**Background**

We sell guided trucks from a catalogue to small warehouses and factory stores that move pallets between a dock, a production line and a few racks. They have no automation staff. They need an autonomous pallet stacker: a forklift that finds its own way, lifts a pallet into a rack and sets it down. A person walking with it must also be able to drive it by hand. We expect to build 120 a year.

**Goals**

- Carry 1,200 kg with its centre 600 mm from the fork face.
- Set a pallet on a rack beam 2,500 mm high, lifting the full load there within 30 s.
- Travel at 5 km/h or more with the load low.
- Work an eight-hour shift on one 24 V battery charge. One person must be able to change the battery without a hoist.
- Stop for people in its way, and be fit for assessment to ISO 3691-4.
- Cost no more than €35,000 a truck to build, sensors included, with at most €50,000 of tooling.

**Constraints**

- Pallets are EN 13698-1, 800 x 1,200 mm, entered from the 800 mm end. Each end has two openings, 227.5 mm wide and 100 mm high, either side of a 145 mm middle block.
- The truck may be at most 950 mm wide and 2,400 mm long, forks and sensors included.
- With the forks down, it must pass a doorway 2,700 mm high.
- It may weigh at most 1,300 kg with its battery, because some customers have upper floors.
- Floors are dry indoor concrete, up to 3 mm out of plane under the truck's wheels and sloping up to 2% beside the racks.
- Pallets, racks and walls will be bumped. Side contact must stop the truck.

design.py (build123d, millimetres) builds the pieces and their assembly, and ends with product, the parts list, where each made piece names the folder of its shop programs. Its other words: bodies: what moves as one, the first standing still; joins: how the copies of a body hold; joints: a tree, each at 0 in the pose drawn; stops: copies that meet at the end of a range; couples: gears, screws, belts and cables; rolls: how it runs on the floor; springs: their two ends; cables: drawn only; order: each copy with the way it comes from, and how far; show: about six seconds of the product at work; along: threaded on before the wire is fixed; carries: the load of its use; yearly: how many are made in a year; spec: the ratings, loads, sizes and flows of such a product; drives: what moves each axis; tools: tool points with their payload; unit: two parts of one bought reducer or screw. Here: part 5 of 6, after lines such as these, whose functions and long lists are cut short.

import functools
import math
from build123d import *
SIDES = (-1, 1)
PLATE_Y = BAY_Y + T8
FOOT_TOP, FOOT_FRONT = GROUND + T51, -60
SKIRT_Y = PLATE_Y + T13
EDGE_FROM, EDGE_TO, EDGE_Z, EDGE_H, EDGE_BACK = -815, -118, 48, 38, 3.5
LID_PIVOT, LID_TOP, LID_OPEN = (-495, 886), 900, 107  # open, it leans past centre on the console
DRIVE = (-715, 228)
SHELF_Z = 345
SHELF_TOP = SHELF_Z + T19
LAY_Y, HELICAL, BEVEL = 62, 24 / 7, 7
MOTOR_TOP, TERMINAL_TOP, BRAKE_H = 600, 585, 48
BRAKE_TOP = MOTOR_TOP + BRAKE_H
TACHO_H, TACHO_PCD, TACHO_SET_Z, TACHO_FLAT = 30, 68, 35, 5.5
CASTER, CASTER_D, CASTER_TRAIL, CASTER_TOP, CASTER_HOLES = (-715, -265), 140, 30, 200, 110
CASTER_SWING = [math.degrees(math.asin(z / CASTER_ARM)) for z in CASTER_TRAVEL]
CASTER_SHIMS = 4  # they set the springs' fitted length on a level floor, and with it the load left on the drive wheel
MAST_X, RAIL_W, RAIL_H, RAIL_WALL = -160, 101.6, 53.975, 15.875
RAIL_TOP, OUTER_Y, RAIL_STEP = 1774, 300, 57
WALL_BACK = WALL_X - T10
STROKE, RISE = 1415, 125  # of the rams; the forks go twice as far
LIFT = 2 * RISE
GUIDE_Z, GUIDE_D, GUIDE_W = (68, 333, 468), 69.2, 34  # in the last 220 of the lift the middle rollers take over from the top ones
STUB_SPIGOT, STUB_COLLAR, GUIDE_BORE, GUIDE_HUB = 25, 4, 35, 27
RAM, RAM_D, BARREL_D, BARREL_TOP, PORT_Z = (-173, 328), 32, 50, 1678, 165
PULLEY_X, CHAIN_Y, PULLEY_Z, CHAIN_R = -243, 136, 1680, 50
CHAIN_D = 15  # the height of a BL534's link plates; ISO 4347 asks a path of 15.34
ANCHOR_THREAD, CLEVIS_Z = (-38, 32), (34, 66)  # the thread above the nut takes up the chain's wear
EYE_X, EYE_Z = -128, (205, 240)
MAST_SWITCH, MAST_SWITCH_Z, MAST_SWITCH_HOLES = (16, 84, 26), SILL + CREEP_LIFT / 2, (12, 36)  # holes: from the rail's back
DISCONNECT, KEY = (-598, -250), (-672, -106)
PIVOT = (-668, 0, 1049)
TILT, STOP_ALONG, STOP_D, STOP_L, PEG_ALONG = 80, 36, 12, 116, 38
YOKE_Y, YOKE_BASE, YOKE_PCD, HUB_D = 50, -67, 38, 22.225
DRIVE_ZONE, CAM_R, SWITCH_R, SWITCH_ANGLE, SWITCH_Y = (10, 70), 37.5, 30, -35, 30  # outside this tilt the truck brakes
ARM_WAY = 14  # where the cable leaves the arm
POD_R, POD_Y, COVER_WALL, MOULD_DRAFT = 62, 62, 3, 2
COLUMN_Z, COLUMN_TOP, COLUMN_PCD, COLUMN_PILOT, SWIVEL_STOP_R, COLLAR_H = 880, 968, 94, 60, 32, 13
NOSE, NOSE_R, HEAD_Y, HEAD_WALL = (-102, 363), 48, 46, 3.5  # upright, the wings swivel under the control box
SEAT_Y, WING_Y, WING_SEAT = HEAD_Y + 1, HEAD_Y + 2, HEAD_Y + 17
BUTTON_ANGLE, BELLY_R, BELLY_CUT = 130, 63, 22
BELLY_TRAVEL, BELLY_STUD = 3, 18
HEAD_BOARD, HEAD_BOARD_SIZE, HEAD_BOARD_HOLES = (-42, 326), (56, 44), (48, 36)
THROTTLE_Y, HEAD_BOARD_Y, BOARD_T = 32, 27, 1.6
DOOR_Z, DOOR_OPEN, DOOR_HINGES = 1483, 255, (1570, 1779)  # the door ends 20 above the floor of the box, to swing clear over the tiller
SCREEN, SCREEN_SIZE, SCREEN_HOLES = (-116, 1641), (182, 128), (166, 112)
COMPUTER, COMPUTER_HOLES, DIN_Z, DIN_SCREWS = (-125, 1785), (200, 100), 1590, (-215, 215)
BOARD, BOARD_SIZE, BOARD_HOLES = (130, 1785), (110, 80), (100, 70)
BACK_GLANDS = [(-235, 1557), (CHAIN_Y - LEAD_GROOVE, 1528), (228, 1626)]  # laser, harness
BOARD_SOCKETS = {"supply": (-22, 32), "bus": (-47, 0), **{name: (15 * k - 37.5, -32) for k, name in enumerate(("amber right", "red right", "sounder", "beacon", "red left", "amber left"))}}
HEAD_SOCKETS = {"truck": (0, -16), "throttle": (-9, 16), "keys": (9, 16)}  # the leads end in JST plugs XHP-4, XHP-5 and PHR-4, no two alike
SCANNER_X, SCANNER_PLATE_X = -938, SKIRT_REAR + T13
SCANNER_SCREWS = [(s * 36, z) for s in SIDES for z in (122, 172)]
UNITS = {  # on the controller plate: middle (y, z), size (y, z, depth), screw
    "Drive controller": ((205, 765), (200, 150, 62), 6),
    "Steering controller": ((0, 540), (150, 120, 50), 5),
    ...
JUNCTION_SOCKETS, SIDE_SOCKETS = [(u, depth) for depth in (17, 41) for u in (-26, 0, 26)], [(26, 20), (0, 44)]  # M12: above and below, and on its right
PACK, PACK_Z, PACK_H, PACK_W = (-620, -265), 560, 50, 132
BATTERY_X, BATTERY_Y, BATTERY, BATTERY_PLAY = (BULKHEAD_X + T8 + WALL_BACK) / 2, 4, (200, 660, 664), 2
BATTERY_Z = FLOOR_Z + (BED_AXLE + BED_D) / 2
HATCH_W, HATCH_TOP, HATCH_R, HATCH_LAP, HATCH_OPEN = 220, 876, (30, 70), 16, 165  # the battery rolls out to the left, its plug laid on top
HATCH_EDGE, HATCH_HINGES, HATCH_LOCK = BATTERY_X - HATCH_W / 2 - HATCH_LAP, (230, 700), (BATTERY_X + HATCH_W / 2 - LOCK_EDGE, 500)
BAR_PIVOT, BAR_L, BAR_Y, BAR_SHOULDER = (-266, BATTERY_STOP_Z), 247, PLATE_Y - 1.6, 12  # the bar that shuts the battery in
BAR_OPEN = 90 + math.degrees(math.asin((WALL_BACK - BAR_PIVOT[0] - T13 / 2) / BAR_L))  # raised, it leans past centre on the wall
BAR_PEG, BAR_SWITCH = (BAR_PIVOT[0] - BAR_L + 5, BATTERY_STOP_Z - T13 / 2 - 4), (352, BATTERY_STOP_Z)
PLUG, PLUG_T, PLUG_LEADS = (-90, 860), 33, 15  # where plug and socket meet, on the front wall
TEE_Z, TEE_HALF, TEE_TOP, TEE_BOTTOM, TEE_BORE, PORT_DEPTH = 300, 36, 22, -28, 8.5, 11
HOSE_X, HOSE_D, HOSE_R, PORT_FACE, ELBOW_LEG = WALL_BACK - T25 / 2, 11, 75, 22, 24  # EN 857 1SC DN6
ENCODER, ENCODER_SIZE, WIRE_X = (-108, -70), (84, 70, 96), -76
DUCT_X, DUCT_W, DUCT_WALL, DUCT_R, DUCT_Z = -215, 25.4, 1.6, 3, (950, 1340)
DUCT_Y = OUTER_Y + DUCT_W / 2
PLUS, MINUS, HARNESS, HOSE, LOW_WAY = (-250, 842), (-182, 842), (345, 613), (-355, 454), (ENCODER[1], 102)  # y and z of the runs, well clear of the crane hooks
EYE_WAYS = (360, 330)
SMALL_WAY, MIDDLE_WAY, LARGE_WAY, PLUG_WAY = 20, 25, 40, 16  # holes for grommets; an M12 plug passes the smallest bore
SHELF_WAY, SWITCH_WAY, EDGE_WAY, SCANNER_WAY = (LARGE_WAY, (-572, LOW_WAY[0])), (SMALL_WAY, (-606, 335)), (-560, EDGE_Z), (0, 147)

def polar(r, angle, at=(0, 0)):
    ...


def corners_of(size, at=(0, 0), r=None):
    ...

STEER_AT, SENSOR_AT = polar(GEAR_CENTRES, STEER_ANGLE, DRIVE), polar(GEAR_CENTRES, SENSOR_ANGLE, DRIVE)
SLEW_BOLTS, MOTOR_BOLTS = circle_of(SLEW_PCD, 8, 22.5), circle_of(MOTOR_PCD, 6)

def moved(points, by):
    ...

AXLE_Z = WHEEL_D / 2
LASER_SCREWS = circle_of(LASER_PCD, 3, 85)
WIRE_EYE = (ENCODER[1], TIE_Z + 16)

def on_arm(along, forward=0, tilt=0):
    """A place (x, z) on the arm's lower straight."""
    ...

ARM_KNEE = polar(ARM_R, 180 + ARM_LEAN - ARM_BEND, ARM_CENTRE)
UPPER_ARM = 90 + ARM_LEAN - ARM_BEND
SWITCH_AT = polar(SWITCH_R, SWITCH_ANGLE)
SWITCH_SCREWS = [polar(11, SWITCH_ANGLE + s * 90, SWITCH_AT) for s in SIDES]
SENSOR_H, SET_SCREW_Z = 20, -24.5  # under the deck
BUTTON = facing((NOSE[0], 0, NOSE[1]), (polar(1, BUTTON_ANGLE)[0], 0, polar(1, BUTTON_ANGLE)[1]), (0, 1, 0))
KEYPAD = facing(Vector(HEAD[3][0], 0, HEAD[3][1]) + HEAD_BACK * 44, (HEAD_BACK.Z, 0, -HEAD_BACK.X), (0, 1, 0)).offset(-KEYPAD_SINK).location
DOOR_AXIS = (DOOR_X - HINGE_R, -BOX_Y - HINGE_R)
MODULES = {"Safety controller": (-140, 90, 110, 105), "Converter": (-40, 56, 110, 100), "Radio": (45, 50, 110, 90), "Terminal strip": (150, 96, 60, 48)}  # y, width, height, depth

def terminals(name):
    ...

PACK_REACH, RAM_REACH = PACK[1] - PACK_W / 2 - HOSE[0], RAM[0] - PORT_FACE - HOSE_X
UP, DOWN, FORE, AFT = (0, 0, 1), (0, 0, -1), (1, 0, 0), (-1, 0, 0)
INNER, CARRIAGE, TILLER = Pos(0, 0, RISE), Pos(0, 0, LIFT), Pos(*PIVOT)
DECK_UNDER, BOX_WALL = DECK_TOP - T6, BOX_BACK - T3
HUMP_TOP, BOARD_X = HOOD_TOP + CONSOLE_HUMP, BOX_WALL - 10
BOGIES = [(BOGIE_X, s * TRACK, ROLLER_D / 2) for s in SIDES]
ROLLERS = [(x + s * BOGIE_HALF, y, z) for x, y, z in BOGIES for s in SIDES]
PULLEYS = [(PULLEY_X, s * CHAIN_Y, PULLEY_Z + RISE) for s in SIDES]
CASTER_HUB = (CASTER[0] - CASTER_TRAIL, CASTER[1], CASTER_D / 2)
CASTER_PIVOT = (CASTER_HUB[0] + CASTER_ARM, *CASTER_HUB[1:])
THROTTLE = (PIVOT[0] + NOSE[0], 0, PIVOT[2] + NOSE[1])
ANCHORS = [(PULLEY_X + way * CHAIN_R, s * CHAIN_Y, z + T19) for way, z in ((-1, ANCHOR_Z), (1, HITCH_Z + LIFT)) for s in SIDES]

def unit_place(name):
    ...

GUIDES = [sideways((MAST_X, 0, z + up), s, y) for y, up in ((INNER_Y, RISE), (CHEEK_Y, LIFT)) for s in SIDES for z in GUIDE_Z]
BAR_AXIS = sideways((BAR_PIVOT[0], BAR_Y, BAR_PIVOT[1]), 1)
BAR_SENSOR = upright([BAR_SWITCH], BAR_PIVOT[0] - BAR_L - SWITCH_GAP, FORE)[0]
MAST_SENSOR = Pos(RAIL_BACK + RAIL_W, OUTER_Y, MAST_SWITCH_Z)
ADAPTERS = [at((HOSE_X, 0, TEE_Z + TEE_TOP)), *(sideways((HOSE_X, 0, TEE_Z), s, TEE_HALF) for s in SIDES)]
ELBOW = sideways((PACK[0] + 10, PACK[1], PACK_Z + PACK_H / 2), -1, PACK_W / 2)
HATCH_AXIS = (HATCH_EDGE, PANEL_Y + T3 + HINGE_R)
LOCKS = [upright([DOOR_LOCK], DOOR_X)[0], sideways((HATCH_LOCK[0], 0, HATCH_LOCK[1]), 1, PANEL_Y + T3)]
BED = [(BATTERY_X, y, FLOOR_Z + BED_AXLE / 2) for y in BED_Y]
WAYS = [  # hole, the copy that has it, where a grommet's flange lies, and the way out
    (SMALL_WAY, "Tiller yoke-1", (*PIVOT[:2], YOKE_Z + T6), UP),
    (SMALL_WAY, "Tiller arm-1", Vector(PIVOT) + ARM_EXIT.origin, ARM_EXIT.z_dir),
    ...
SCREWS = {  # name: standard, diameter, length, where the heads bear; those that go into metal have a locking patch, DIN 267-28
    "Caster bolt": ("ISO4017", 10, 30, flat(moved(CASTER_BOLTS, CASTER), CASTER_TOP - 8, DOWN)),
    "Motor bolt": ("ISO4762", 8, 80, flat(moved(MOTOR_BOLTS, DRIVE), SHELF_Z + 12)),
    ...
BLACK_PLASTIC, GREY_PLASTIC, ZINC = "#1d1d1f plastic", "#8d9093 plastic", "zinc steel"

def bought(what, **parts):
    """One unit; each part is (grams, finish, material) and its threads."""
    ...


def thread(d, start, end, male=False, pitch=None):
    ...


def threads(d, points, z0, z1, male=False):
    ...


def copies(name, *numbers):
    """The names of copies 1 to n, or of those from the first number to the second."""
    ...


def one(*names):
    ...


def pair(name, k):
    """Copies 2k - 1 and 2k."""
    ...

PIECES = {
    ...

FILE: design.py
    **bought("safety laser scanner 24 V 8 W, 270 degrees", Scanner=(900, "#e3cb1c plastic", "aluminium", *(thread(5, (0, y, z), (-12, y, z)) for y, z in SCANNER_SCREWS)), Scanner_head=(300, BLACK_PLASTIC, "PC")),
    **bought("safety contact edge 36 x 24, two-channel", Contact_edge=(420, "#3a3d3c rubber", "rubber EPDM")),
    **bought("navigation laser 24 V 12 W, 360 degrees", Navigation_laser=(1500, "#2c4f8a paint", "aluminium", *threads(5, LASER_SCREWS, 0, 12))),
    **bought("time-of-flight photocell 24 V 2 W", Rear_photocell=(180, BLACK_PLASTIC, "ABS")),
    **bought("diffuse photocell M18 24 V 1 W", Pallet_photocell=(60, "steel", "brass", thread(18, (0, 0, -0.5), (0, 0, -58), True, 1))),
    **bought("lock nut M18 x 1", Photocell_nut=(7, "steel", "brass", thread(18, (0, 0, 0), (0, 0, 4), pitch=1))),
    **bought("inductive safety switch M18 24 V, two-channel, PL d, 5 mm range", Bar_switch=(70, "steel", "brass", thread(18, (0, 0, 0), (0, 0, -50), True, 1))),
    **bought("sensor nut M18 x 1", Switch_nut=(7, "steel", "brass", thread(18, (0, 0, 0), (0, 0, 4), pitch=1))),
    **bought("flat inductive safety switch 24 V, two-channel, PL d, 6 mm range", Mast_switch=(60, "#e3cb1c plastic", "PA6")),
    **bought("absolute draw-wire encoder 24 V, 5 m", Height_encoder=(1100, "aluminium", "aluminium")),
    **bought("rubber buffer 42 x 26 with M6 stud", Buffer=(55, "black rubber", "rubber NR", thread(6, (0, 0, 0), (0, 0, -12), True))),
    **bought("nylon spacer 5.3 x 12 x 4", Console_spacer=(1, BLACK_PLASTIC, "PA6")),
    **bought("key switch 24 V 10 A, 22 mm", Key_switch=(50, BLACK_PLASTIC, "zinc", thread(22, (0, 0, 0), (0, 0, -16), True, 1.5))),
    **bought("key selector 22 mm for hand or driverless, one opening and one closing contact 24 V 3 A", Mode_switch=(55, BLACK_PLASTIC, "zinc", thread(22, (0, 0, 0), (0, 0, -16), True, 1.5))),
    **bought("lit push button 22 mm, one closing contact 24 V 3 A", Reset_button=(35, "#2c5fb8 plastic", "PA6", thread(22, (0, 0, 0), (0, 0, -16), True, 1.5))),
    **bought("circlip DIN 471 25 x 1.2", Circlip=(2, "blackened steel", "spring steel")),
    **bought("hollow-shaft angle sensor 24 V, two-channel", Tiller_sensor=(150, BLACK_PLASTIC, "PA6"), Tiller_sensor_hub=(70, "steel", "steel", thread(4, (-16, 0, SET_SCREW_Z), (-10, 0, SET_SCREW_Z)))),
    **bought("inductive safety switch 24 V, two-channel, PL d, 3 mm range", Tilt_switch=(30, "#e3cb1c plastic", "PA6", *(thread(4, (x, -YOKE_Y, z), (x, 8 - YOKE_Y, z)) for x, z in SWITCH_SCREWS))),
    **bought("sintered bronze bush 12 x 16 x 15", Tiller_bush=(9, "bronze", "bronze")),
    "Tiller spring": {"bought": "torsion spring, wire 4.5, 60 mean diameter, 4.7 turns, 30 degrees preload", "grams": 120, "finish": "blackened steel", "material": "spring steel"},
    **bought("spring-centred Hall throttle unit 5 V with sprung belly switch: one closing and two force-opened contacts", Throttle_unit=(70, BLACK_PLASTIC, "PA6"),
             Belly_plunger=(8, "steel", "steel", thread(6, (0, 0, BELLY_CUT), (0, 0, BELLY_CUT + BELLY_STUD), True, -2)),
             Throttle_shaft=(70, "steel", "steel", *(thread(4, (0, s * (WING_SEAT - COVER_WALL), 0), (0, s * HEAD_Y, 0)) for s in SIDES))),
    **bought("self-adhesive keypad, three keys, on 0.8 foam tape", Keypad=(15, GREY_PLASTIC, "PC")),
    **bought("touch panel 5.7 inch 24 V 7 W", Screen=(650, GREY_PLASTIC, "ABS", *threads(4, corners_of(SCREEN_HOLES), 0, -6.5)), Screen_glass=(50, "#55636b plastic", "glass")),
    **bought("LED beacon 24 V 6 W", Beacon=(450, "#1d2b47 plastic", "PC"), Beacon_lens=(90, "#c9cbe0 plastic", "PC")),
    **bought("rod antenna 2.4 GHz", Antenna=(120, BLACK_PLASTIC, "brass", thread(22, (0, 0, 0), (0, 0, -14), True, 1.5))),
    **bought("amber LED marker lamp 24 V 2 W", Amber_lamp=(40, "#ffa51e plastic", "PC")),
    **bought("red LED marker lamp 24 V 2 W", Red_lamp=(40, "#a01820 plastic", "PC")),
    **bought("emergency stop button 22 mm, two contacts 24 V 3 A", Stop_button=(60, "#e3cb1c plastic", "PA6", thread(22, (0, 0, 0), (0, 0, -18), True, 1.5)), Stop_knob=(15, "#d8301f plastic", "PA6")),
    **bought("cable gland M22 x 1.5", Gland=(20, BLACK_PLASTIC, "PA6", thread(22, (0, 0, 0), (0, 0, -12), True, 1.5))),
    **bought("panel nut M22 x 1.5", Panel_nut=(8, "steel", "brass", thread(22, (0, 0, 0), (0, 0, 6), pitch=1.5))),
    **bought("sounder 24 V 1 W", Sounder=(80, BLACK_PLASTIC, "ABS")),
    **bought("fanless vehicle computer 24 V 25 W", Computer=(1700, "aluminium", "aluminium")),
    **bought("top-hat rail EN 60715 35 x 7.5 x 460", DIN_rail=(160, ZINC, "steel")),
    **bought("safety controller 24 V 5 W with two-channel outputs, and inputs for safe speed and angle", Safety_controller=(500, "#e3cb1c plastic", "PC")),
    **bought("DC/DC converter 24 V to 24 V 120 W, isolated", Converter=(550, "aluminium", "aluminium")),
    **bought("WLAN client with Ethernet switch 24 V 6 W", Radio=(400, "dark grey plastic", "PC")),
    **bought("fused terminal strip, twelve ways", Terminal_strip=(250, "grey plastic", "PA6")),
    **bought("hexagon standoff M3 x 10, male and female", Standoff=(2, "brass", "brass", thread(3, (0, 0, 0), (0, 0, -5), True), thread(3, (0, 0, 10), (0, 0, 3)))),
}

ON_STUB = ("Roller stub", "Guide roller inner", "Pad shim", "Side pad", "Pad screw")
BODIES = {
    "chassis": one("Foot plate"),
    "steering": one("Gearbox case", "Ring gear", "Ring dowel", "Slew inner", "Traction motor", "Brake", "Speed encoder") + copies("Motor bolt") + copies("Brake screw") + copies("Speed encoder screw"),
    "drive wheel": one("Wheel shaft", "Wheel hub", "Drive tyre") + copies("Wheel nut", 5),
    "lay shaft": one("Lay shaft"),
    "traction rotor": one("Traction rotor", "Gearbox input", "Brake disc", "Speed encoder hub") + ["Set screw-2"],
    "steering pinion": one("Steering shaft", "Steering pinion", "Pinion washer", "Pinion screw"),
    "sensor pinion": one("Encoder shaft", "Sensor pinion") + ["Pinion washer-2", "Pinion screw-2"],
    "caster fork": one("Caster fork") + copies("Caster spring", 2) + copies("Caster nut", 2),
    "caster arm": one("Caster arm"),
    "caster wheel": one("Caster wheel"),
    **{f"bogie {k}": pair("Rocker", k) + pair("Rocker bush", k) + pair("Roller axle", k) + copies("Bogie screw", 4 * k + 1, 4 * k + 4)
       + [c for name in ("Roller spacer", "Roller bearing inner") for c in copies(name, 4 * k - 3, 4 * k)] for k in (1, 2)},
    **{f"load roller {k}": [f"Load roller-{k}", *pair("Roller bearing outer", k)] for k in range(1, 5)},
    "inner mast": one("Top plate") + copies("Inner crossbar", 3) + [c for name in ("Inner rail", "Crown gusset", "Catch spacer", "Catch screw", "Ram", "Ram screw", "Pulley pin", "Keeper washer", "Keeper screw") for c in copies(name, 2)]
    + [c for name in ("Pulley bracket", "Pulley spacer", "Pulley bearing inner") for c in copies(name, 4)] + [c for name in ON_STUB for c in copies(name, 6)],
    **{f"pulley {k}": [f"Chain pulley-{k}", *pair("Pulley bearing outer", k)] for k in (1, 2)},
    "carriage": one("Carriage beam", "Hoop", "Carriage tie", "Anchor bar", "Pallet photocell", "Photocell nut", "Wire eye") + copies("Fork", 2) + copies("Carriage cheek", 2) + copies("Cheek gusset", 2)
    + copies("Fork bar", 4) + copies("Fork nose", 4) + copies("Fork rib", 2) + copies("Chain anchor", 3, 4) + copies("Anchor nut", 5, 8) + [c for name in ON_STUB for c in copies(name, 7, 12)],
    **{f"guide roller {k}": [f"Guide roller-{k}"] for k in range(1, 13)},
    "tiller yoke": one("Tiller shaft", "Circlip", "Tiller sensor hub", "Set screw", "Swivel peg", "Tiller yoke", "Tiller pin", "Tiller spring", "Pivot cover right", "Pivot cover left", "Round grommet", "Tilt switch")
    + copies("Cover sleeve", 2) + copies("Column bearing inner", 2) + copies("Stop rod", 2) + copies("Yoke screw") + copies("Switch screw") + copies("Cover screw"),
    "tiller": one("Tiller arm", "Tiller hub", "Tilt cam", "Spring peg", "Spring mandrel", "Head right", "Head left", "Throttle unit", "Keypad", "Tiller board") + copies("Tiller bush", 2) + copies("Head nut", 2)
    + ["Round grommet-2"] + copies("Grip", 2) + [c for name in ("Head bolt", "Head screw", "Grip screw", "Throttle screw", "Tiller board screw") for c in copies(name)],
    "throttle": one("Throttle shaft", "Wing right", "Wing left") + copies("Wing screw"),
    "belly switch": one("Belly plunger", "Belly button"),
    "lid": one("Battery lid"),
    "box door": one("Box door", "Red panel", "Screen", "Screen glass", "Lock body") + ["Panel nut-8"] + copies("Screen screw") + copies("Door hinge flap", 2) + copies("Hinge screw", 5, 8),
    "hatch": ["Battery door-1", "Lock body-2", "Panel nut-9"] + copies("Hatch hinge flap", 2) + copies("Hinge screw", 9, 12),
    **{f"{door} lock": [f"Lock {name}-{k}" for name in ("spindle", "cam", "screw")] for k, door in enumerate(("box door", "hatch"), 1)},
    **{f"bed roller {k}": [f"Bed roller-{k}"] for k in range(1, len(BED) + 1)},
    "battery bar": one("Battery bar", "Bar screw", "Wave washer"),
    "battery": one("Battery"),
}
ACROSS = (0, 1, 0)


def joint(name, on, point, axis, kind="hinge", moves=None, **more):
    return {"name": name, "type": kind, "on": on, "moves": moves or name, "at": list(point), "axis": list(axis), **more}


JOINTS = [
    joint("steering", "chassis", (*DRIVE, SHELF_Z - 15), UP, range=[-90, 90]),
    joint("traction", "steering", (*DRIVE, AXLE_Z), ACROSS, moves="drive wheel"),
    joint("mast lift", "chassis", (MAST_X, 0, GUIDE_Z[0] + RISE), UP, "slide", "inner mast", range=[-RISE, STROKE - RISE]),
    joint("carriage lift", "inner mast", (MAST_X, 0, GUIDE_Z[0] + LIFT), UP, "slide", "carriage", range=[-RISE, STROKE - RISE]),
    joint("lay shaft", "steering", (DRIVE[0], DRIVE[1] + LAY_Y, 220), UP),
    joint("traction rotor", "steering", (*DRIVE, 470), UP),
    joint("steering pinion", "chassis", (*STEER_AT, SHELF_TOP), UP),
    joint("sensor pinion", "chassis", (*SENSOR_AT, SHELF_TOP), UP),
    joint("caster swivel", "chassis", (*CASTER, CASTER_TOP - 20), UP, moves="caster fork"),
    joint("caster arm", "caster fork", CASTER_PIVOT, ACROSS, range=CASTER_SWING, holds_by="load"),
    joint("caster wheel", "caster arm", CASTER_HUB, ACROSS),
    *(joint(f"bogie {k}", "chassis", p, ACROSS, range=[-6, 6], holds_by="load") for k, p in enumerate(BOGIES, 1)),
    *(joint(f"load roller {k}", f"bogie {(k + 1) // 2}", p, ACROSS) for k, p in enumerate(ROLLERS, 1)),
    *(joint(f"pulley {k}", "inner mast", p, ACROSS) for k, p in enumerate(PULLEYS, 1)),
    *(joint(f"guide roller {k}", "inner mast" if k <= 6 else "carriage", (p * Pos(0, 0, STUB_COLLAR + GUIDE_W / 2)).position, ACROSS) for k, p in enumerate(GUIDES, 1)),
    joint("tiller swivel", "chassis", (*PIVOT[:2], COLUMN_TOP - 44), UP, moves="tiller yoke", range=[-90, 90]),
    joint("tiller tilt", "tiller yoke", PIVOT, (0, -1, 0), moves="tiller", range=[0, TILT], holds_by="hand"),
    joint("throttle", "tiller", THROTTLE, ACROSS, range=[-24, 24], holds_by=one("Throttle unit", "Throttle shaft")),
    joint("belly switch", "tiller", Vector(THROTTLE) + BUTTON.z_dir * 18, -BUTTON.z_dir, "slide", range=[0, BELLY_TRAVEL], holds_by=one("Throttle unit", "Belly plunger")),
    joint("lid", "chassis", (LID_PIVOT[0], 0, LID_PIVOT[1]), (0, -1, 0), range=[0, LID_OPEN], holds_by="hand"),
    *(j for k, (door, axis, z, wide) in enumerate((("box door", DOOR_AXIS, DOOR_HINGES[0], DOOR_OPEN), ("hatch", HATCH_AXIS, HATCH_HINGES[0], HATCH_OPEN)), 1) for j in (
        joint(door, "chassis", (*axis, z), UP, range=[0, wide], after={f"{door} lock": 90}, holds_by="hand"),
        joint(f"{door} lock", door, LOCKS[k - 1].position, Plane(LOCKS[k - 1]).z_dir, range=[0, 90], holds_by=[f"Lock body-{k}", f"Lock spindle-{k}"]))),
    *(joint(f"bed roller {k}", "chassis", p, FORE) for k, p in enumerate(BED, 1)),
    joint("battery bar", "chassis", (BAR_PIVOT[0], PLATE_Y, BAR_PIVOT[1]), ACROSS, range=[0, BAR_OPEN], after={"hatch lock": 90, "hatch": HATCH_OPEN}, holds_by=["Wave washer-1", "Bar washer-2"]),
    joint("battery", "chassis", (BATTERY_X, BATTERY_Y, BATTERY_Z), ACROSS, "slide", range=[0, 760], after={"hatch lock": 90, "hatch": HATCH_OPEN, "battery bar": BAR_OPEN}, comes_out=True),
]


def joined(how, first, *others):
    return [[first, other, how] for other in others]


PANELS = one("Battery panel", "Battery frame")

GROMMETS = [(f"{name} grommet-{k}", host, out) for name, size in (("Round", SMALL_WAY), ("Wall", MIDDLE_WAY), ("Large", LARGE_WAY))
            for k, (_, host, _, out) in enumerate((way for way in WAYS if way[0] == size), 1)]
# MAG fillet welds on steel, TIG on the pole. The roots of the forks, the cheeks and gussets on the beam, the cheeks on the legs,
# the top plate on the inner rails and its gussets, and the mast's feet on the outer rails are bevelled and welded right through; under the barrels they are ground flush.
JOINS = [
    *joined("weld", "Foot plate-1", *copies("Leg cheek", 4), "Front wall-1", *PANELS),
    *joined("press", "Foot plate-1", *copies("Mast dowel", 2)),
    *joined("press", "Gearbox case-1", "Ring dowel-1"),
    *joined("weld", "Battery floor-1", "Front wall-1", "Bulkhead-1"),
    *joined("weld", "Bulkhead-1", "Drive shelf-1", "Deck-1", *copies("Battery guide", 2)),
    *joined("weld", "Front wall-1", "Battery guide-3", "Wall rib-1"),
    *joined("weld", "Battery panel-1", "Battery stop-1"),
    *joined("press", "Battery frame-1", "Bar peg-1"),
    *joined("weld", "Drive shelf-1", "Caster bracket-1"),
    *(j for k, hand in ((1, "right"), (2, "left")) for j in (
        *joined("weld", f"Leg nose-{k}", *pair("Leg cheek", k)),
        *joined("weld", f"Side plate-{k}", "Bulkhead-1", "Drive shelf-1", "Deck-1", PANELS[k - 1], f"Skirt {hand}-1", *pair("Cover lug", k)),
        *joined("weld", PANELS[k - 1], "Front wall-1", "Wall rib-1", "Battery floor-1", f"Seam gusset-{k}", f"Edge packer-{k}"),
        *joined("weld", "Foot plate-1", f"Seam gusset-{k}"),
        *joined("weld", f"Keel-{k}", "Foot plate-1", "Front wall-1", "Battery floor-1", "Bulkhead-1"),
        *joined("snap", f"Bogie pin-{k}", *pair("Bogie clip", k)),
        *joined("snap", f"Edge rail-{k}", f"Contact edge-{k}"),
        *joined("weld", f"Outer rail {hand}-1", *copies("Mast block", 8)[k - 1::2], f"Mast foot-{k}", f"Cylinder clamp-{k}"),
        *(["Outer crossbar-%d" % n, f"Mast block-{2 * n - 2 + k}", "weld"] for n in (1, 2, 3)),
        *joined("weld", f"Inner rail-{k}", *copies("Inner crossbar", 3), "Top plate-1", *copies("Roller stub", 3 * k - 2, 3 * k)),
        *joined("weld", "Top plate-1", *pair("Pulley bracket", k)),
        *joined("weld", f"Crown gusset-{k}", f"Inner rail-{k}", "Top plate-1", f"Pulley bracket-{3 * k - 2}"),
        *joined("press", f"Chain pulley-{k}", *pair("Pulley bearing outer", k)),
        *joined("weld", f"Fork-{k}", "Carriage beam-1", *pair("Fork bar", k), *pair("Fork nose", k)),
        *joined("weld", f"Fork rib-{k}", f"Fork-{k}", *pair("Fork nose", k)),
        *joined("weld", f"Carriage cheek-{k}", "Carriage beam-1", "Carriage tie-1", "Anchor bar-1", *copies("Roller stub", 3 * k + 4, 3 * k + 6)),
        *joined("weld", f"Cheek gusset-{k}", "Carriage beam-1", f"Carriage cheek-{k}"),
        *joined("weld", f"Visor cheek-{k}", "Visor-1", "Scanner plate-1"),
        *joined("weld", f"Box side {hand}-1", "Box shell-1", f"Ear rim-{k}"),
        *joined("press", "Tiller column-1", f"Column bearing outer-{k}"),
        *joined("press", "Tiller shaft-1", f"Column bearing inner-{k}"),
        *joined("press", "Tiller yoke-1", f"Stop rod-{k}"),
        *joined("press", "Tiller hub-1", f"Tiller bush-{k}"))),
    *(j for k in range(1, 5) for j in joined("press", f"Load roller-{k}", *pair("Roller bearing outer", k)) + joined("press", f"Rocker-{k}", f"Rocker bush-{k}")),
    *joined("weld", "Outer crossbar-3", "Anchor plate-1"),
    *joined("weld", "Outer rail left-1", "Cable duct-1"),
    *joined("weld", "Hoop-1", "Carriage beam-1", "Carriage tie-1"),
    *joined("weld", "Laser pole-1", "Laser plate-1"),
    *joined("weld", "Box shell-1", "Beacon plinth-1"),
    *joined("weld", "Tiller arm-1", "Tiller hub-1", "Tilt cam-1"),
    *joined("weld", "Box side left-1", "Door strike-1"),
    *joined("press", "Tiller arm-1", "Spring peg-1"),
    *joined("weld", "Tiller yoke-1", "Swivel peg-1"),
    *joined("snap", "Tiller shaft-1", "Circlip-1"),
    *joined("press", "Cable duct-1", *copies("Tube grommet", 2)),
    *joined("press", "Laser pole-1", "Tube grommet-3"),
    *([host, grommet, "press"] for grommet, host, _ in GROMMETS),
    *joined("press", "Box shell-1", *copies("Clinch nut", 6)),
    *joined("press", "Beacon plinth-1", *copies("Clinch nut", 7, 9)),
    *joined("glue", "Keypad-1", "Head right-1", "Head left-1"),
    *joined("glue", "Box door-1", "Red panel-1"),
    *joined("glue", "Screen-1", "Screen glass-1"),
    *joined("snap", "DIN rail-1", *one(*MODULES)),
]


def put(names, way=None, travel=0):
    return {"put": names if isinstance(names, list) else [names], **({"from": list(way), "travel": travel} if way else {})}


def led(names, *path):
    return {"put": names if isinstance(names, list) else [names], "path": [list(move) for move in path]}


def group(name, *steps):
    return {"group": name, "steps": list(steps)}


def driven(name, *numbers):
    """Screws go in along their own axes, those that point the same way in one step."""
    _, _, length, places = SCREWS[name]
    ways = {}
    for copy in copies(name, *numbers):
        way = Plane(places[int(copy.rpartition("-")[2]) - 1]).z_dir
        ways.setdefault(tuple(round(v, 5) + 0.0 for v in way), []).append(copy)
    return [put(names, way, length + 3) for way, names in ways.items()]


def both(name, travel, inward=False, first=1):
    """The right copy from the right and the left from the left."""
    return [put(f"{name}-{first + k}", (0, -s if inward else s, 0), travel) for k, s in enumerate(SIDES)]


def bearing(name, k, way, travel):
    return put([f"{name} inner-{k}", f"{name} outer-{k}"], way, travel)


def guide_rollers(first):
    for k, s in enumerate(SIDES):
        for n in range(first + 3 * k, first + 3 * k + 3):
            yield from (put([f"Guide roller inner-{n}", f"Guide roller-{n}"], (0, s, 0), 40), put(f"Pad shim-{n}", (0, s, 0), 20), put(f"Side pad-{n}", (0, s, 0), 20), *driven("Pad screw", n, n))


def line(*hosts):
    """The grommets go into the holes of these pieces."""
    return [put(grommet, out, 10) for grommet, host, out in GROMMETS if host.rpartition("-")[0] in hosts]


def stubs(first):
    return [put(copies("Roller stub", first + 3 * k, first + 3 * k + 2), (0, s, 0), 30) for k, s in enumerate(SIDES)]


def lock(k):
    out = Plane(LOCKS[k - 1]).z_dir
    return [put([f"Lock body-{k}", f"Lock spindle-{k}"], out, 25), put(f"Panel nut-{k + 7}", -out, 20), put(f"Lock cam-{k}", -out, 10), *driven("Lock screw", k, k)]


def hinges(name, way):
    return [put([f"{name} hinge leaf-{k}", f"{name} hinge flap-{k}"], way, 20) for k in (1, 2)]


def anchor(k):
    return [group(f"anchor {k}", put(f"Chain anchor-{k}"), put(f"Anchor nut-{2 * k - 1}", DOWN, 60)), put(f"@anchor {k}", UP, 50), put(f"Anchor nut-{2 * k}", DOWN, 30)]


RIGHT, LEFT = (0, -1, 0), (0, 1, 0)
ORDER = [
    # The chassis is welded and painted
    put("Foot plate-1"), put(copies("Leg cheek", 4), FORE, 90), put(copies("Leg nose", 2), FORE, 50), put("Front wall-1", UP, 50), put(copies("Keel", 2), AFT, 100),
    put("Battery floor-1", UP, 100), put(one("Wall rib") + ["Battery guide-3"], AFT, 100),
    group("bulkhead", put("Bulkhead-1"), put(copies("Battery guide", 2), FORE, 30)), put("@bulkhead", AFT, 50), put("Drive shelf-1", AFT, 50), put("Caster bracket-1", AFT, 300), put("Deck-1", AFT, 50),
    *both("Side plate", 50), put(copies("Cover lug", 4), AFT, 200), put("Battery panel-1", RIGHT, 50), put("Battery frame-1", LEFT, 50), put(copies("Seam gusset", 2), FORE, 80),
    led("Battery stop-1", (0, 130, 0), (0, 700, 0)), *both("Edge packer", 30), put("Skirt right-1", RIGHT, 250), put("Skirt left-1", LEFT, 250),
    *line("Side plate", "Front wall", "Bulkhead", "Deck", "Drive shelf"), put(copies("Mast dowel", 2), UP, 30), put("Bar peg-1", LEFT, 30),
    put("Bar switch-1", AFT, 350), put("Switch nut-2", FORE, 25), put("Switch nut-1", AFT, 350),
    # Load rollers and caster
    *(group(f"roller {k}", put(f"Load roller-{k}"), bearing("Roller bearing", 2 * k - 1, RIGHT, 30), bearing("Roller bearing", 2 * k, LEFT, 30), put(f"Roller axle-{k}", LEFT, 120),
            *both("Roller spacer", 30, first=2 * k - 1)) for k in range(1, 5)),
    *(step for k in (1, 2) for step in (group(f"bogie {k}", put(f"Rocker-{2 * k - 1}"), put(f"@roller {2 * k - 1}", LEFT, 30), put(f"@roller {2 * k}", LEFT, 30), put(f"Rocker-{2 * k}", LEFT, 30),
                                              *both("Rocker bush", 20, first=2 * k - 1), put(copies("Bogie screw", 4 * k + 1, 4 * k + 4)[::2], AFT, 15),
                                              put(copies("Bogie screw", 4 * k + 1, 4 * k + 4)[1::2], FORE, 15)), put(f"@bogie {k}", UP, 100))), *both("Bogie pin", 140),
    put(copies("Bogie clip", 4), UP, 70), put(copies("Bogie screw", 4), DOWN, 20),
    *(put(shim, DOWN, 200) for shim in copies("Caster shim", CASTER_SHIMS)[::-1]),
    put(one("Caster plate", "Caster fork", "Caster arm", "Caster wheel") + copies("Caster spring", 2) + copies("Caster nut", 2), DOWN, 200), *driven("Caster bolt"),
    # Power electrics, steering and drive unit
    group("controls", put("Controller plate-1"), put(one(*UNITS), AFT, 30), *driven("Controller screw"), *driven("Unit screw")), put("@controls", AFT, 400), *driven("Plate screw"),
    led(one("Disconnect", "Disconnect knob"), (0, 0, -56), (-350, 0, 0)), *driven("Disconnect screw"),
    led(one("Steering gearmotor", "Steering shaft"), (0, 0, 90), (-250, 0, 0)), *(led(screw, (0, 0, 310), (-250, 0, 0)) for screw in copies("Steering screw", 4)),
    led(one("Steering encoder", "Encoder shaft"), (0, 0, 90), (-150, 0, 0)), *(led(screw, (0, 0, 100), (-150, 0, 0)) for screw in copies("Steering screw", 5, 6)),
    group("wheel", put(one("Wheel hub", "Drive tyre"))),
    group("drive unit", put(one("Gearbox case", "Gearbox input", "Lay shaft", "Wheel shaft")), put("@wheel", RIGHT, 170), put(copies("Wheel nut", 5), RIGHT, 50), put("Ring dowel-1", UP, 20), put("Ring gear-1", UP, 40),
          put(one("Slew inner", "Slew outer"), UP, 30), put(one("Traction motor", "Traction rotor"), UP, 90), *driven("Motor bolt"), put(one("Brake", "Brake disc"), UP, 100), *driven("Brake screw"),
          put(one("Speed encoder", "Speed encoder hub"), UP, 50), *driven("Speed encoder screw"), put("Set screw-2", AFT, 10)),
    put("@drive unit", DOWN, 740), *(led(f"Slew bolt-{k}", (0, 0, 110), (0, math.copysign(90, y) - y, 0), (-300, 0, 0)) for k, (_, y) in enumerate(SLEW_BOLTS, 1)),
    put(one("Steering pinion", "Sensor pinion"), DOWN, 320), put(copies("Pinion washer", 2), DOWN, 300), *driven("Pinion screw"),
    # Hydraulics
    group("power pack", put("Manifold-1"), put("Pump motor-1", UP, 30), put("Oil tank-1", DOWN, 30), *driven("Pack screw"), put("Hose elbow-1", RIGHT, 20)), put("@power pack", AFT, 400),
    led(copies("Pack bolt"), (70, 0, 0), (0, 0, 400)),
    group("tee", put("Tee block-1"), put("Hose adapter-1", UP, 20), *both("Hose adapter", 20, first=2)), led("@tee", (-45, 0, 0), (0, 0, 680)),
    led(copies("Tee screw"), (-55, 0, 0), (0, 0, 680)),
    # Mast and carriage
    put("Height encoder-1", UP, 50), *driven("Encoder screw"),
    group("outer mast", put("Outer rail right-1"), put(copies("Mast block", 8)[::2], AFT, 30), put(copies("Outer crossbar", 3), AFT, 30), put(copies("Mast block", 8)[1::2], AFT, 50),
          put("Outer rail left-1", FORE, 30), put("Anchor plate-1", AFT, 30), *both("Mast foot", 30), *both("Cylinder clamp", 30), put("Cable duct-1", LEFT, 30), put("Tube grommet-1", DOWN, 15), put("Tube grommet-2", UP, 15),
          *both("Rear photocell", 30), *driven("Photocell screw"), put("Mast switch-1", FORE, 30), *driven("Mast switch screw"), put("Cable shield-1", RIGHT, 30), *driven("Shield screw"),
          put("Mast guard-1", AFT, 120), *driven("Guard screw"), *anchor(1), *anchor(2)),
    put("@outer mast", UP, 900), led(copies("Mast sleeve", 4), (-45, 0, 0), (0, 0, 780)), led(copies("Mast bolt"), (-70, 0, 0), (0, 0, 780)),
    *(put([f"Barrel-{k}", f"Ram-{k}"], UP, 1750) for k in (1, 2)), *driven("Barrel screw"), put(copies("Ram elbow", 2), AFT, 100), *both("Sign plate", 20), *driven("Sign screw"),
    group("inner mast", put("Inner rail-1"), put(copies("Inner crossbar", 3), AFT, 30), put("Inner rail-2", FORE, 30), put("Top plate-1", UP, 50), put(copies("Crown gusset", 2), AFT, 120), put(copies("Pulley bracket", 4), AFT, 120),
          *stubs(1), *guide_rollers(1)),
    put("@inner mast", UP, 1800), *driven("Ram screw"),
    *(group(f"fork {k}", put(f"Fork-{k}"), put(pair("Fork bar", k), DOWN, 60), put(pair("Fork nose", k), DOWN, 60), put(f"Fork rib-{k}", DOWN, 60)) for k in (1, 2)),
    group("carriage", put("Carriage beam-1"), put("@fork 1", FORE, 30), put("@fork 2", FORE, 30), put(copies("Cheek gusset", 2), AFT, 30), put(copies("Carriage cheek", 2), AFT, 200),
          put("Anchor bar-1", AFT, 100), put("Carriage tie-1", UP, 80), put("Hoop-1", UP, 400), *stubs(7), *guide_rollers(7),
          put("Pallet photocell-1", FORE, 80), put("Photocell nut-1", AFT, 25), put("Wire eye-1", AFT, 20), *anchor(3), *anchor(4)),
    put("@carriage", UP, 1700), put(copies("Catch spacer", 2), FORE, 20), *driven("Catch screw"),
    *(step for k, s in enumerate(SIDES, 1) for step in (
        group(f"pulley {k}", put(f"Chain pulley-{k}"), bearing("Pulley bearing", 2 * k - 1, RIGHT, 30), bearing("Pulley bearing", 2 * k, LEFT, 30)), put(f"@pulley {k}", AFT, 130),
        put(pair("Pulley spacer", k), AFT, 130), led(f"Pulley pin-{k}", (0, -s * 92, 0), (-100, 0, 0)), put(f"Keeper washer-{k}", DOWN, 40))),
    *driven("Keeper screw"),
    # Battery plug, scanner, edges, control box and laser
    put(one("Battery socket", "Battery plug"), UP, 100), led(copies("Plug screw"), (-45, 0, 0), (0, 0, 100)),
    *(led([f"Bed axle-{k}", f"Bed roller-{k}"], (0, 0, 80), (0, 760, 0)) for k in range(1, len(BED) + 1)), *driven("Bed screw"),
    group("scanner", put("Scanner plate-1"), *line("Scanner plate"), put(copies("Visor cheek", 2), AFT, 30), put("Visor-1", UP, 100), put(one("Scanner", "Scanner head"), DOWN, 170), *driven("Scanner screw")),
    put("@scanner", DOWN, 260), *driven("Scanner bolt"), *both("Edge rail", 30), *driven("Edge screw"), *both("Contact edge", 30),
    group("plinth", put("Beacon plinth-1"), put(copies("Clinch nut", 7, 9), DOWN, 40)),
    group("box", put("Box shell-1"), put(copies("Clinch nut", 6), FORE, 10), put("Box side right-1", RIGHT, 60), put("Box side left-1", LEFT, 60), put("Door strike-1", AFT, 30), put(copies("Ear rim", 2), DOWN, 90), put("@plinth", UP, 30),
          put(one("Beacon", "Beacon lens"), UP, 30), *driven("Beacon screw"), put("Antenna-1", UP, 30), put("Panel nut-3", DOWN, 30), *line("Box shell"),
          put(copies("Gland", 3), FORE, 30), put(copies("Panel nut", 5, 7), AFT, 30),
          *both("Amber lamp", 20), *both("Red lamp", 20), *driven("Lamp screw"), *(put([f"Stop button-{k}", f"Stop knob-{k}"], (0, s, 0), 60) for k, s in enumerate(SIDES, 1)), *both("Panel nut", 50, True),
          put(one("Mode switch", "Reset button"), LEFT, 60), put(copies("Panel nut", 10, 11), RIGHT, 50),
          put("Sounder-1", DOWN, 30), *driven("Sounder screw"), put(one("Computer", "DIN rail"), AFT, 300), *driven("Computer screw"), *driven("Rail screw"), put(one(*MODULES), AFT, 300),
          put(copies("Standoff", 4), AFT, 300), put("Interface board-1", AFT, 300), *driven("Board screw")),
    put("@box", AFT, 200), *driven("Box bolt"),
    group("door", put("Box door-1"), put(one("Screen", "Screen glass"), AFT, 60), put("Red panel-1", AFT, 30), *driven("Screen screw"), *lock(1), *hinges("Door", AFT), *driven("Hinge screw", 5, 8)),
    led("@door", (0, -15, 0), (-60, 0, 0)), *driven("Hinge screw", 4),
    group("laser", put("Laser pole-1"), put("Laser plate-1", UP, 30), put("Tube grommet-3", DOWN, 15), put("Navigation laser-1", UP, 30), *driven("Laser screw"), put("Laser post-1", LEFT, 30), *driven("Pole screw")),
    put("@laser", RIGHT, 80), *driven("Post screw"),
    # Console and tiller
    group("column", put("Tiller column-1"), bearing("Column bearing", 1, DOWN, 30), bearing("Column bearing", 2, UP, 30), put("Tiller shaft-1", UP, 130), put("Circlip-1", DOWN, 40)),
    put("@column", UP, 60), *driven("Column screw"), led(one("Tiller sensor", "Tiller sensor hub"), (0, 0, -40), (-300, 0, 0)), *driven("Sensor screw"), put("Set screw-1", AFT, 10),
    put(copies("Console spacer", 4), UP, 20),
    group("console", put("Console-1"), put("Key switch-1", UP, 50), put("Panel nut-4", DOWN, 80)), put("@console", UP, 120), *driven("Console screw"),
    group("yoke", put("Tiller yoke-1"), put("Swivel peg-1", DOWN, 30), *line("Tiller yoke"), put("Tilt switch-1", FORE, 60), *driven("Switch screw")), put("@yoke", UP, 30), *driven("Yoke screw"),
    group("arm", put("Tiller arm-1"), put("Tiller hub-1", LEFT, 100), put("Spring peg-1", LEFT, 70), put("Tilt cam-1", RIGHT, 40), *line("Tiller arm"), *both("Tiller bush", 30),
          put("Spring mandrel-1", LEFT, 40), put("Tiller spring-1", LEFT, 40)),
    put("@arm", UP, 120), put("Tiller pin-1", LEFT, 130), put(copies("Stop rod", 2), LEFT, 130),
    led("Pivot cover right-1", (0, -25, 0), (0, 0, 11), (0, -60, 0)), put("Pivot cover left-1", LEFT, 80), *both("Cover sleeve", 15), *driven("Cover screw"),
    group("half", put("Head right-1"), put("Grip-1", RIGHT, 30), *driven("Grip screw", 2)),
    group("head", put("Head left-1"), put("Grip-2", LEFT, 30), *driven("Grip screw", 3, 4), put(one("Throttle unit", "Throttle shaft", "Belly plunger"), RIGHT, 80), put("Tiller board-1", RIGHT, 40), *driven("Throttle screw"), *driven("Tiller board screw"), put(copies("Head nut", 2), LEFT, 30)),
    put("@head", LEFT, 100), put("@half", RIGHT, 100), *driven("Head bolt"), *driven("Head screw"), put("Belly button-1", BUTTON.z_dir, 60), put("Keypad-1", Plane(KEYPAD).z_dir, 20),
    *(step for k, (hand, s) in enumerate((("right", -1), ("left", 1)), 1) for step in (led(f"Wing {hand}-1", (0, s * 14, 0), (-70, 0, 80)), led(f"Wing screw-{k}", (0, s * 45, 0), (0, 0, 100)))),
    # What comes off for service goes on last: hood, battery, its bar and door, and the lid
    led("Hood-1", (0, 0, 45), (-250, 0, 0)), *driven("Hood screw"), put(copies("Hood pad", 2), UP, 20), *driven("Hood top screw"), put(copies("Buffer", 2), UP, 30),
    put("Battery-1", LEFT, 760), {**led("Battery bar-1", (-40, 0, 0), (0, 80, 0)), "turn": {"at": list(BAR_AXIS.position), "axis": list(ACROSS), "angle": 90}},
    led("Bar washer-1", (0, 0, 30), (-40, 0, 0), (0, 40, 0)), put("Bar washer-2", LEFT, 20), put("Wave washer-1", LEFT, 20), put("Bar screw-1", LEFT, 30),
    group("hatch", put("Battery door-1"), *lock(2), *hinges("Hatch", LEFT), *driven("Hinge screw", 9, 12)),
    led("@hatch", (-15, 0, 0), (0, 80, 0)), *driven("Hatch screw"),
    put("Battery lid-1", UP, 60), put(copies("Lid spacer", 2), UP, 40), *driven("Lid screw"),
]


# ---------------------------------------------------------------- chains, hoses and cables
def cable(d, *way, finish="black rubber", bend=0):
    """Runs from corner to corner, bent at each to `bend`, to 3.3 d or round the mast's pulley; a body's name holds for the corners after it."""
    body, corners = "chassis", []
    for item in way:
        if isinstance(item, str):
            body = item
        else:
            corners.append((body, Vector(item)))
    runs = [(b - a).normalized() for (_, a), (_, b) in zip(corners, corners[1:])]
    stations = [(*corners[0], runs[0])]
    for (body, p), u, v in zip(corners[1:], runs, runs[1:]):
        half, radius = math.radians(u.get_angle(v)) / 2, CHAIN_R if body == "inner mast" else bend or 3.3 * d
        stations.append((body, p - u * radius * math.tan(half), u))
        if half > 0.3:
            stations.append((body, p + (v - u).normalized() * radius * (1 / math.cos(half) - 1), (u + v).normalized()))
        stations.append((body, p + v * radius * math.tan(half), v))
    stations.append((*corners[-1], runs[-1]))
    kept = stations[:1] + [b for a, b in zip(stations, stations[1:]) if (b[1] - a[1]).length > 0.5]
    return {"d": d, "finish": finish, "through": [[body, [round(v, 2) for v in p], [round(v, 4) for v in heading]] for body, p, heading in kept]}


def slack(first, second):
    """One cable of two runs, hanging free between them."""
    return {**first, "through": first["through"] + second["through"]}


def stud(name, k, dy=0, dz=0):
    """Where a lug lies on a unit's terminal, or a place aside from it."""
    return (unit_place(name) * Pos(*terminals(name)[k], UNITS[name][1][2] + 8)).position + Vector(0, dy, dz)


def down_to(name, k, z):
    top = stud(name, k, dz=6)
    return (top.X, top.Y, z), top


def over_pulley(y):
    top = PULLEY_Z + RISE + CHAIN_R
    return "inner mast", (PULLEY_X - CHAIN_R, y, top), (PULLEY_X + CHAIN_R, y, top), "carriage"


def up_steering_axis(x, dx, dy, top):
    """From the motor's terminal board to the steering axis, where the lead twists."""
    foot, axis = (DRIVE[0] + x, DRIVE[1] - 78), (DRIVE[0] + dx, DRIVE[1] + dy)
    return "steering", (*foot, TERMINAL_TOP), (*foot, 670), (*axis, 725), (*axis, 750), "chassis", (*axis, top)


def under_shelf(k):
    return polar(10, 60 * k, SHELF_WAY[1])


def junction(k, end, out=0):
    """The mouth of a socket above (end 1) or below (end -1) the junction box, or a place straight out from it."""
    u, depth = JUNCTION_SOCKETS[k]
    return (unit_place("Junction box") * Pos(u, end * (UNITS["Junction box"][1][1] / 2 + 10 + out), depth)).position


def beside_junction(k, out=0):
    return (unit_place("Junction box") * Pos(UNITS["Junction box"][1][0] / 2 - 6 + out, *SIDE_SOCKETS[k])).position


def to_junction(k, z):
    """From a height under the shelf, through its way, to the junction box."""
    socket = (1, 0, 3, 4, 5, 2)[k]
    level, mouth = 390 + 25 * (socket % 3), junction(socket, -1)
    return (*under_shelf(k), z), (*under_shelf(k), level), (mouth.X, mouth.Y, level), mouth


def to_board(socket, depth=480):
    u, v = BOARD_SOCKETS[socket]
    return (-depth, BOARD[0] + u, BOARD[1] - v), (BOARD_X - BOARD_T, BOARD[0] + u, BOARD[1] - v)


def in_head(point, y=0):
    return PIVOT[0] + point[0], y, PIVOT[2] + point[1]


def to_head_board(socket):
    point = moved([HEAD_SOCKETS[socket]], HEAD_BOARD)[0]
    return in_head(point), in_head(point, HEAD_BOARD_Y - BOARD_T)


def down_arm(y):
    return [in_head(p, y) for p in (polar(-7, UPPER_ARM - 90, polar(130, UPPER_ARM, ARM_KNEE)), *(on_arm(*p) for p in ((121, -7), (60, -9), (ARM_WAY + 8, -9), (ARM_WAY - 5, -26))))]


def down_shaft(k, z):
    x, y = IN_SHAFT[k]
    return "tiller yoke", (PIVOT[0] - 10, y, PIVOT[2] - 47), (x, y, PIVOT[2] - 57), (x, y, 900), "chassis", (x, y, z)


def into_junction(k, up=0):
    """Down from above into a socket on top of the junction box."""
    mouth = junction(k, 1)
    return (mouth.X, mouth.Y, SOCKETS_Z + up), mouth


def along_x(y_z, *xs):
    return [(x, *y_z) for x in xs]


RED_LEAD, MAIN_D = "#b3261e rubber", 13  # 50 mm2
PLUG_X, POLE_X, POLE_TOPS = WALL_BACK - PLUG_T / 2, 48, BATTERY_Z + BATTERY[2] - 14
CONTROLLER_SIDE, CONTROLLER_TOP = UNITS["Drive controller"][0][0] - 84, UNITS["Drive controller"][0][1] + 75
RELAY_X, RELAY_Y, RELAY_Z = -566, [UNITS["Safety relay"][0][0] + s * 59 for s in SIDES], [UNITS["Safety relay"][0][1] + s * 35 for s in SIDES]
LEADS_Y = PLUG[0] - 92 - 3.3 * MAIN_D
EYE_LEAD_X, SOCKETS_Z = EYE_X - 5, 655
IN_SHAFT = [(PIVOT[0] + x, y) for x, y in ((0, 3.2), (2.6, -2.2), (-2.6, -2.2))]  # tiller board, tilt switch, belly switch
PUMP_STUD, VALVE = (PACK[0], PACK[1] + 70), (PACK[1] - 25, PACK_Z + 25)
CABLES = [
    *(cable(CHAIN_D, Vector(ANCHORS[k]) + (0, 0, CLEVIS_Z[1]), *over_pulley(s * CHAIN_Y), Vector(ANCHORS[k + 2]) + (0, 0, CLEVIS_Z[1]), finish="blackened steel") for k, s in enumerate(SIDES)),
    cable(1, (WIRE_X, ENCODER[1], FOOT_TOP + ENCODER_SIZE[2] + 12), "carriage", (WIRE_X, ENCODER[1], WIRE_EYE[1] + LIFT - 7), finish="steel"),
    # Hoses from the power pack to the tee, and on to both barrels, with 30 straight for each ferrule
    cable(HOSE_D, (ELBOW * Pos(0, -ELBOW_LEG, PACK_REACH)).position, *along_x(HOSE, ELBOW.position.X, HOSE_X), (HOSE_X, 0, HOSE[1]), (ADAPTERS[0] * Pos(0, 0, 22)).position, bend=HOSE_R),
    *(cable(HOSE_D, (HOSE_X, s * (TEE_HALF + 22), TEE_Z), (HOSE_X, s * RAM[1], TEE_Z), (HOSE_X, s * RAM[1], PORT_Z + ELBOW_LEG), bend=HOSE_R) for s in SIDES),
    # Battery, plug, disconnect, fuse, both contactors, drive controller
    *(cable(MAIN_D, "battery", (x, BATTERY_Y + 298, POLE_TOPS), (x, BATTERY_Y + 298, z), (x, y, z), "chassis", (PLUG_X, PLUG[0] + 130, z), (PLUG_X, PLUG[0] + 96, z), finish=finish)
      for x, y, z, finish in ((BATTERY_X - POLE_X, 200, PLUG[1] + PLUG_LEADS, RED_LEAD), (BATTERY_X + POLE_X, 160, PLUG[1] - PLUG_LEADS + 1, "black rubber"))),
    cable(MAIN_D, (PLUG_X, PLUG[0] - 92, PLUG[1] + PLUG_LEADS), *along_x((LEADS_Y, PLUG[1] + PLUG_LEADS), PLUG_X, -340), *along_x(PLUS, -440, DISCONNECT[0] + 28), finish=RED_LEAD),
    cable(MAIN_D, (PLUG_X, PLUG[0] - 92, PLUG[1] - PLUG_LEADS), *along_x((LEADS_Y, PLUG[1] - PLUG_LEADS), PLUG_X, -330), *along_x(MINUS, -430, -590), (-590, -100, 806), (-590, -70, 806),
          (stud("Drive controller", 5).X, 30, 806), *down_to("Drive controller", 5, 806)),
    cable(MAIN_D, (stud("Fuse holder", 1).X, DISCONNECT[1] + 46, PLUS[1]), *down_to("Fuse holder", 1, PLUS[1]), finish=RED_LEAD),
    cable(MAIN_D, stud("Fuse holder", 0, 6), stud("Main contactor", 1, -6), finish=RED_LEAD),
    cable(MAIN_D, stud("Main contactor", 0, 6), stud("Drive contactor", 1, -6), finish=RED_LEAD),
    cable(MAIN_D, stud("Drive contactor", 0, 6), stud("Drive controller", 4, dz=-65), stud("Drive controller", 4, dz=-6), finish=RED_LEAD),
    # Pump motor, traction motor, its sensors, its brake and the speed encoder
    *(cable(10, (*PUMP_STUD, z), (PUMP_STUD[0], PUMP_STUD[1] + 20, z), (x, -120, z), (x, stud("Drive controller", k).Y, z), stud("Drive controller", k, dz=6), finish=finish)
      for k, x, z, finish in ((4, -640, PACK_Z + 198, RED_LEAD), (3, -645, PACK_Z + 222, "black rubber"))),
    *(cable(8, *up_steering_axis(21 - 14 * k, 4 - 4 * k, 12 - 12 * k, 860), *down_to("Drive controller", k, 860)) for k in range(3)),
    cable(6, *up_steering_axis(-21, -12, 6, 876), *along_x((DRIVE[1] + 6, 876), -578), (-578, DRIVE[1] + 6, CONTROLLER_TOP)),
    cable(6, "steering", *((DRIVE[0] - dx, DRIVE[1] - 2, z) for dx, z in ((46, BRAKE_TOP), (46, 695), (22, 730), (22, 750))), "chassis",
          (DRIVE[0] - 22, DRIVE[1] - 2, 876), (RELAY_X, 50, 876), (RELAY_X, 50, RELAY_Z[1])),
    cable(6, "steering", *((DRIVE[0] + 20, DRIVE[1], z) for z in (BRAKE_TOP + TACHO_H, 750)), "chassis",
          (DRIVE[0] + 20, DRIVE[1], 810), *along_x((302, 810), -640, junction(3, 1).X), (junction(3, 1).X, 302, 685), junction(3, 1, 20), junction(3, 1)),
    # Steering: plus through its fuse, minus, motor, absolute encoder and bus
    cable(8, stud("Main contactor", 0, dz=6), stud("Main contactor", 0, dz=70), stud("Steering fuse", 0, 6), finish=RED_LEAD),
    cable(8, *(stud(name, k) + (dx, 0, 0) for name, k, dx in (("Steering fuse", 1, -6), ("Steering fuse", 1, -36), ("Steering controller", 2, -46), ("Steering controller", 2, -6))), finish=RED_LEAD),
    cable(8, *(stud(name, k) + (dx, 0, 0) for name, k, dx in (("Drive controller", 5, -6), ("Drive controller", 5, -42), ("Steering controller", 1, -54), ("Steering controller", 1, -6)))),
    cable(8, stud("Steering controller", 0) + (-6, 0, 0), stud("Steering controller", 0) + (-36, 0, 0), (*polar(37, -31, STEER_AT), stud("Steering controller", 0).Z)),
    cable(6, (*SENSOR_AT, SHELF_TOP + 62), (*SENSOR_AT, 470), *along_x((10, 470), -780, -612), (-600, 160, 470), beside_junction(1, 24), beside_junction(1)),
    cable(6, (-582, 59, 588), (-582, 150, 588), (-582, 150, 690)),
    # Safety relay: to the junction box, to both contactors' coils and mirror contacts, to safe torque off, from the drive controller, to the lowering valve
    cable(7, (RELAY_X, 48, RELAY_Z[0]), (RELAY_X, 48, 609), (RELAY_X, 125, 609), beside_junction(0, 20), beside_junction(0)),
    *(cable(5, (RELAY_X, y, RELAY_Z[0]), (RELAY_X, y, z)) for y, z in ((4, 682), (72, 682), (-35, 600))),
    cable(6, (RELAY_X, RELAY_Y[1], 770), (RELAY_X, CONTROLLER_SIDE, 770)),
    cable(5, *along_x(VALVE, PACK[0] - 125, -775), (-775, VALVE[0], 770), *along_x((-70, 770), -775, RELAY_X), (RELAY_X, RELAY_Y[0], 770)),
    # Horn, junction box, control fuse to key switch and on to the controller, and tiller angle
    cable(5, (-574, 135, 548), (-574, 135, 690)),
    cable(7, junction(1, 1), junction(1, 1, 64)),
    cable(5, (-570, KEY[1] - 4, 670), *along_x((KEY[1] - 4, 826), -570, KEY[0]), (KEY[0], KEY[1] - 4, HUMP_TOP - 38), finish=RED_LEAD),
    cable(5, (KEY[0], KEY[1] + 4, HUMP_TOP - 38), (KEY[0], KEY[1] + 4, 833), (-590, 0, 833), (-590, CONTROLLER_SIDE, 833), finish=RED_LEAD),
    cable(5, *along_x((0, 868), PIVOT[0] + 47, -580), (-580, 150, 868), (-580, 150, CONTROLLER_TOP)),
    # Tiller board and belly switch: down the arm, out through its grommet, round the arm's tail in a slack bow and through the hollow shaft; the tilt switch's cable joins them there
    slack(cable(5, "tiller", *to_head_board("truck")[::-1], *down_arm(2.6)),
          cable(5, *down_shaft(0, 822), (-600, 80, 822), (-600, CONTROLLER_SIDE, 822))),
    slack(cable(4, "tiller", *(in_head(polar(r, -60, NOSE), -6) for r in (22, 36)), *down_arm(-2.6)),
          cable(4, *down_shaft(2, 838), (-610, -30, 840), (-584, 30, 850), *((-571, y, z) for y, z in ((100, 850), (300, 850), (300, SOCKETS_Z), (240, SOCKETS_Z))), *into_junction(2))),
    cable(4, "tiller yoke", *(in_head(polar(along, SWITCH_ANGLE - 90, SWITCH_AT), -40) for along in (16, 30)), (*IN_SHAFT[1], PIVOT[2] - 50), (*IN_SHAFT[1], 900), "chassis", (*IN_SHAFT[1], 843),
          (-600, -40, 846), (-575, 30, 850), (junction(0, 1).X, 100, 850), (junction(0, 1).X, 300, 850), (junction(0, 1).X, 300, 680), junction(0, 1, 20), junction(0, 1)),
    cable(3, "tiller", in_head(polar(22, -35, NOSE)), *to_head_board("throttle")),
    cable(3, "tiller", *((TILLER * KEYPAD * Pos(0, 0, -depth)).position for depth in (0, 26)), in_head((-58, 353)), *to_head_board("keys")),
    # Height encoder, mast switch, bar switch, contact edges and scanner
    cable(6, (ENCODER[0] - ENCODER_SIZE[0] / 2, *LOW_WAY), *to_junction(0, LOW_WAY[1])),

    cable(4, *((MAST_SENSOR * Pos(MAST_SWITCH[0] / 2, -24, -down)).position for down in (MAST_SWITCH[2] / 2, 110)), (-101, 308, 140), (-140, 308, 122),
          *along_x((EYE_WAYS[0], LOW_WAY[1] + 5), -140, -300), *along_x((EYE_WAYS[1], LOW_WAY[1] + 5), -480, -570), *((*SWITCH_WAY[1], z) for z in (LOW_WAY[1] + 5, SOCKETS_Z)), *into_junction(4)),
    cable(4, (BAR_SENSOR * Pos(0, 0, -60)).position, *((-612, BAR_SWITCH[0], z) for z in (BAR_SWITCH[1], SOCKETS_Z + 10)), *into_junction(5, 10)),
    *(cable(5, *((EYE_LEAD_X, s * (OUTER_Y + 17), z) for z in (EYE_Z[0] - 16, LOW_WAY[1])), *along_x((s * EYE_WAYS[0], LOW_WAY[1]), EYE_LEAD_X, -300),
            *along_x((s * EYE_WAYS[1], LOW_WAY[1]), -480, under_shelf(k)[0]), *to_junction(k, LOW_WAY[1])) for s, k in zip(SIDES, (5, 1))),
    *(cable(5, (EDGE_WAY[0], s * (SKIRT_Y + 4), EDGE_Z), (EDGE_WAY[0], s * 350, EDGE_Z), (EDGE_WAY[0], s * 350, 200), *to_junction(k, 200)) for s, k in zip(SIDES, (4, 2))),
    cable(7, *along_x(SCANNER_WAY, SCANNER_PLATE_X, -840), *to_junction(3, SCANNER_WAY[1])),
    # Harness from the junction box, through the bulkhead far below the crane hook, over the way of battery and plug, up the duct, into the control box
    cable(12, (-578, 298, 590), (-578, HARNESS[0], 590), *((-509, HARNESS[0], z) for z in (HARNESS[1] + 12, 815)), (-440, 335, HATCH_TOP + 8), (-330, DUCT_Y, HATCH_TOP + 8),
          *along_x((DUCT_Y, HATCH_TOP), -280, DUCT_X), (DUCT_X, DUCT_Y, DUCT_Z[1] + 30),
          (-230, DUCT_Y, 1470), (-230, DUCT_Y, BACK_GLANDS[2][1]), *along_x(BACK_GLANDS[2], -230, -460), *along_x((148, DIN_Z + 10), -460, BOX_WALL - MODULES["Terminal strip"][3])),
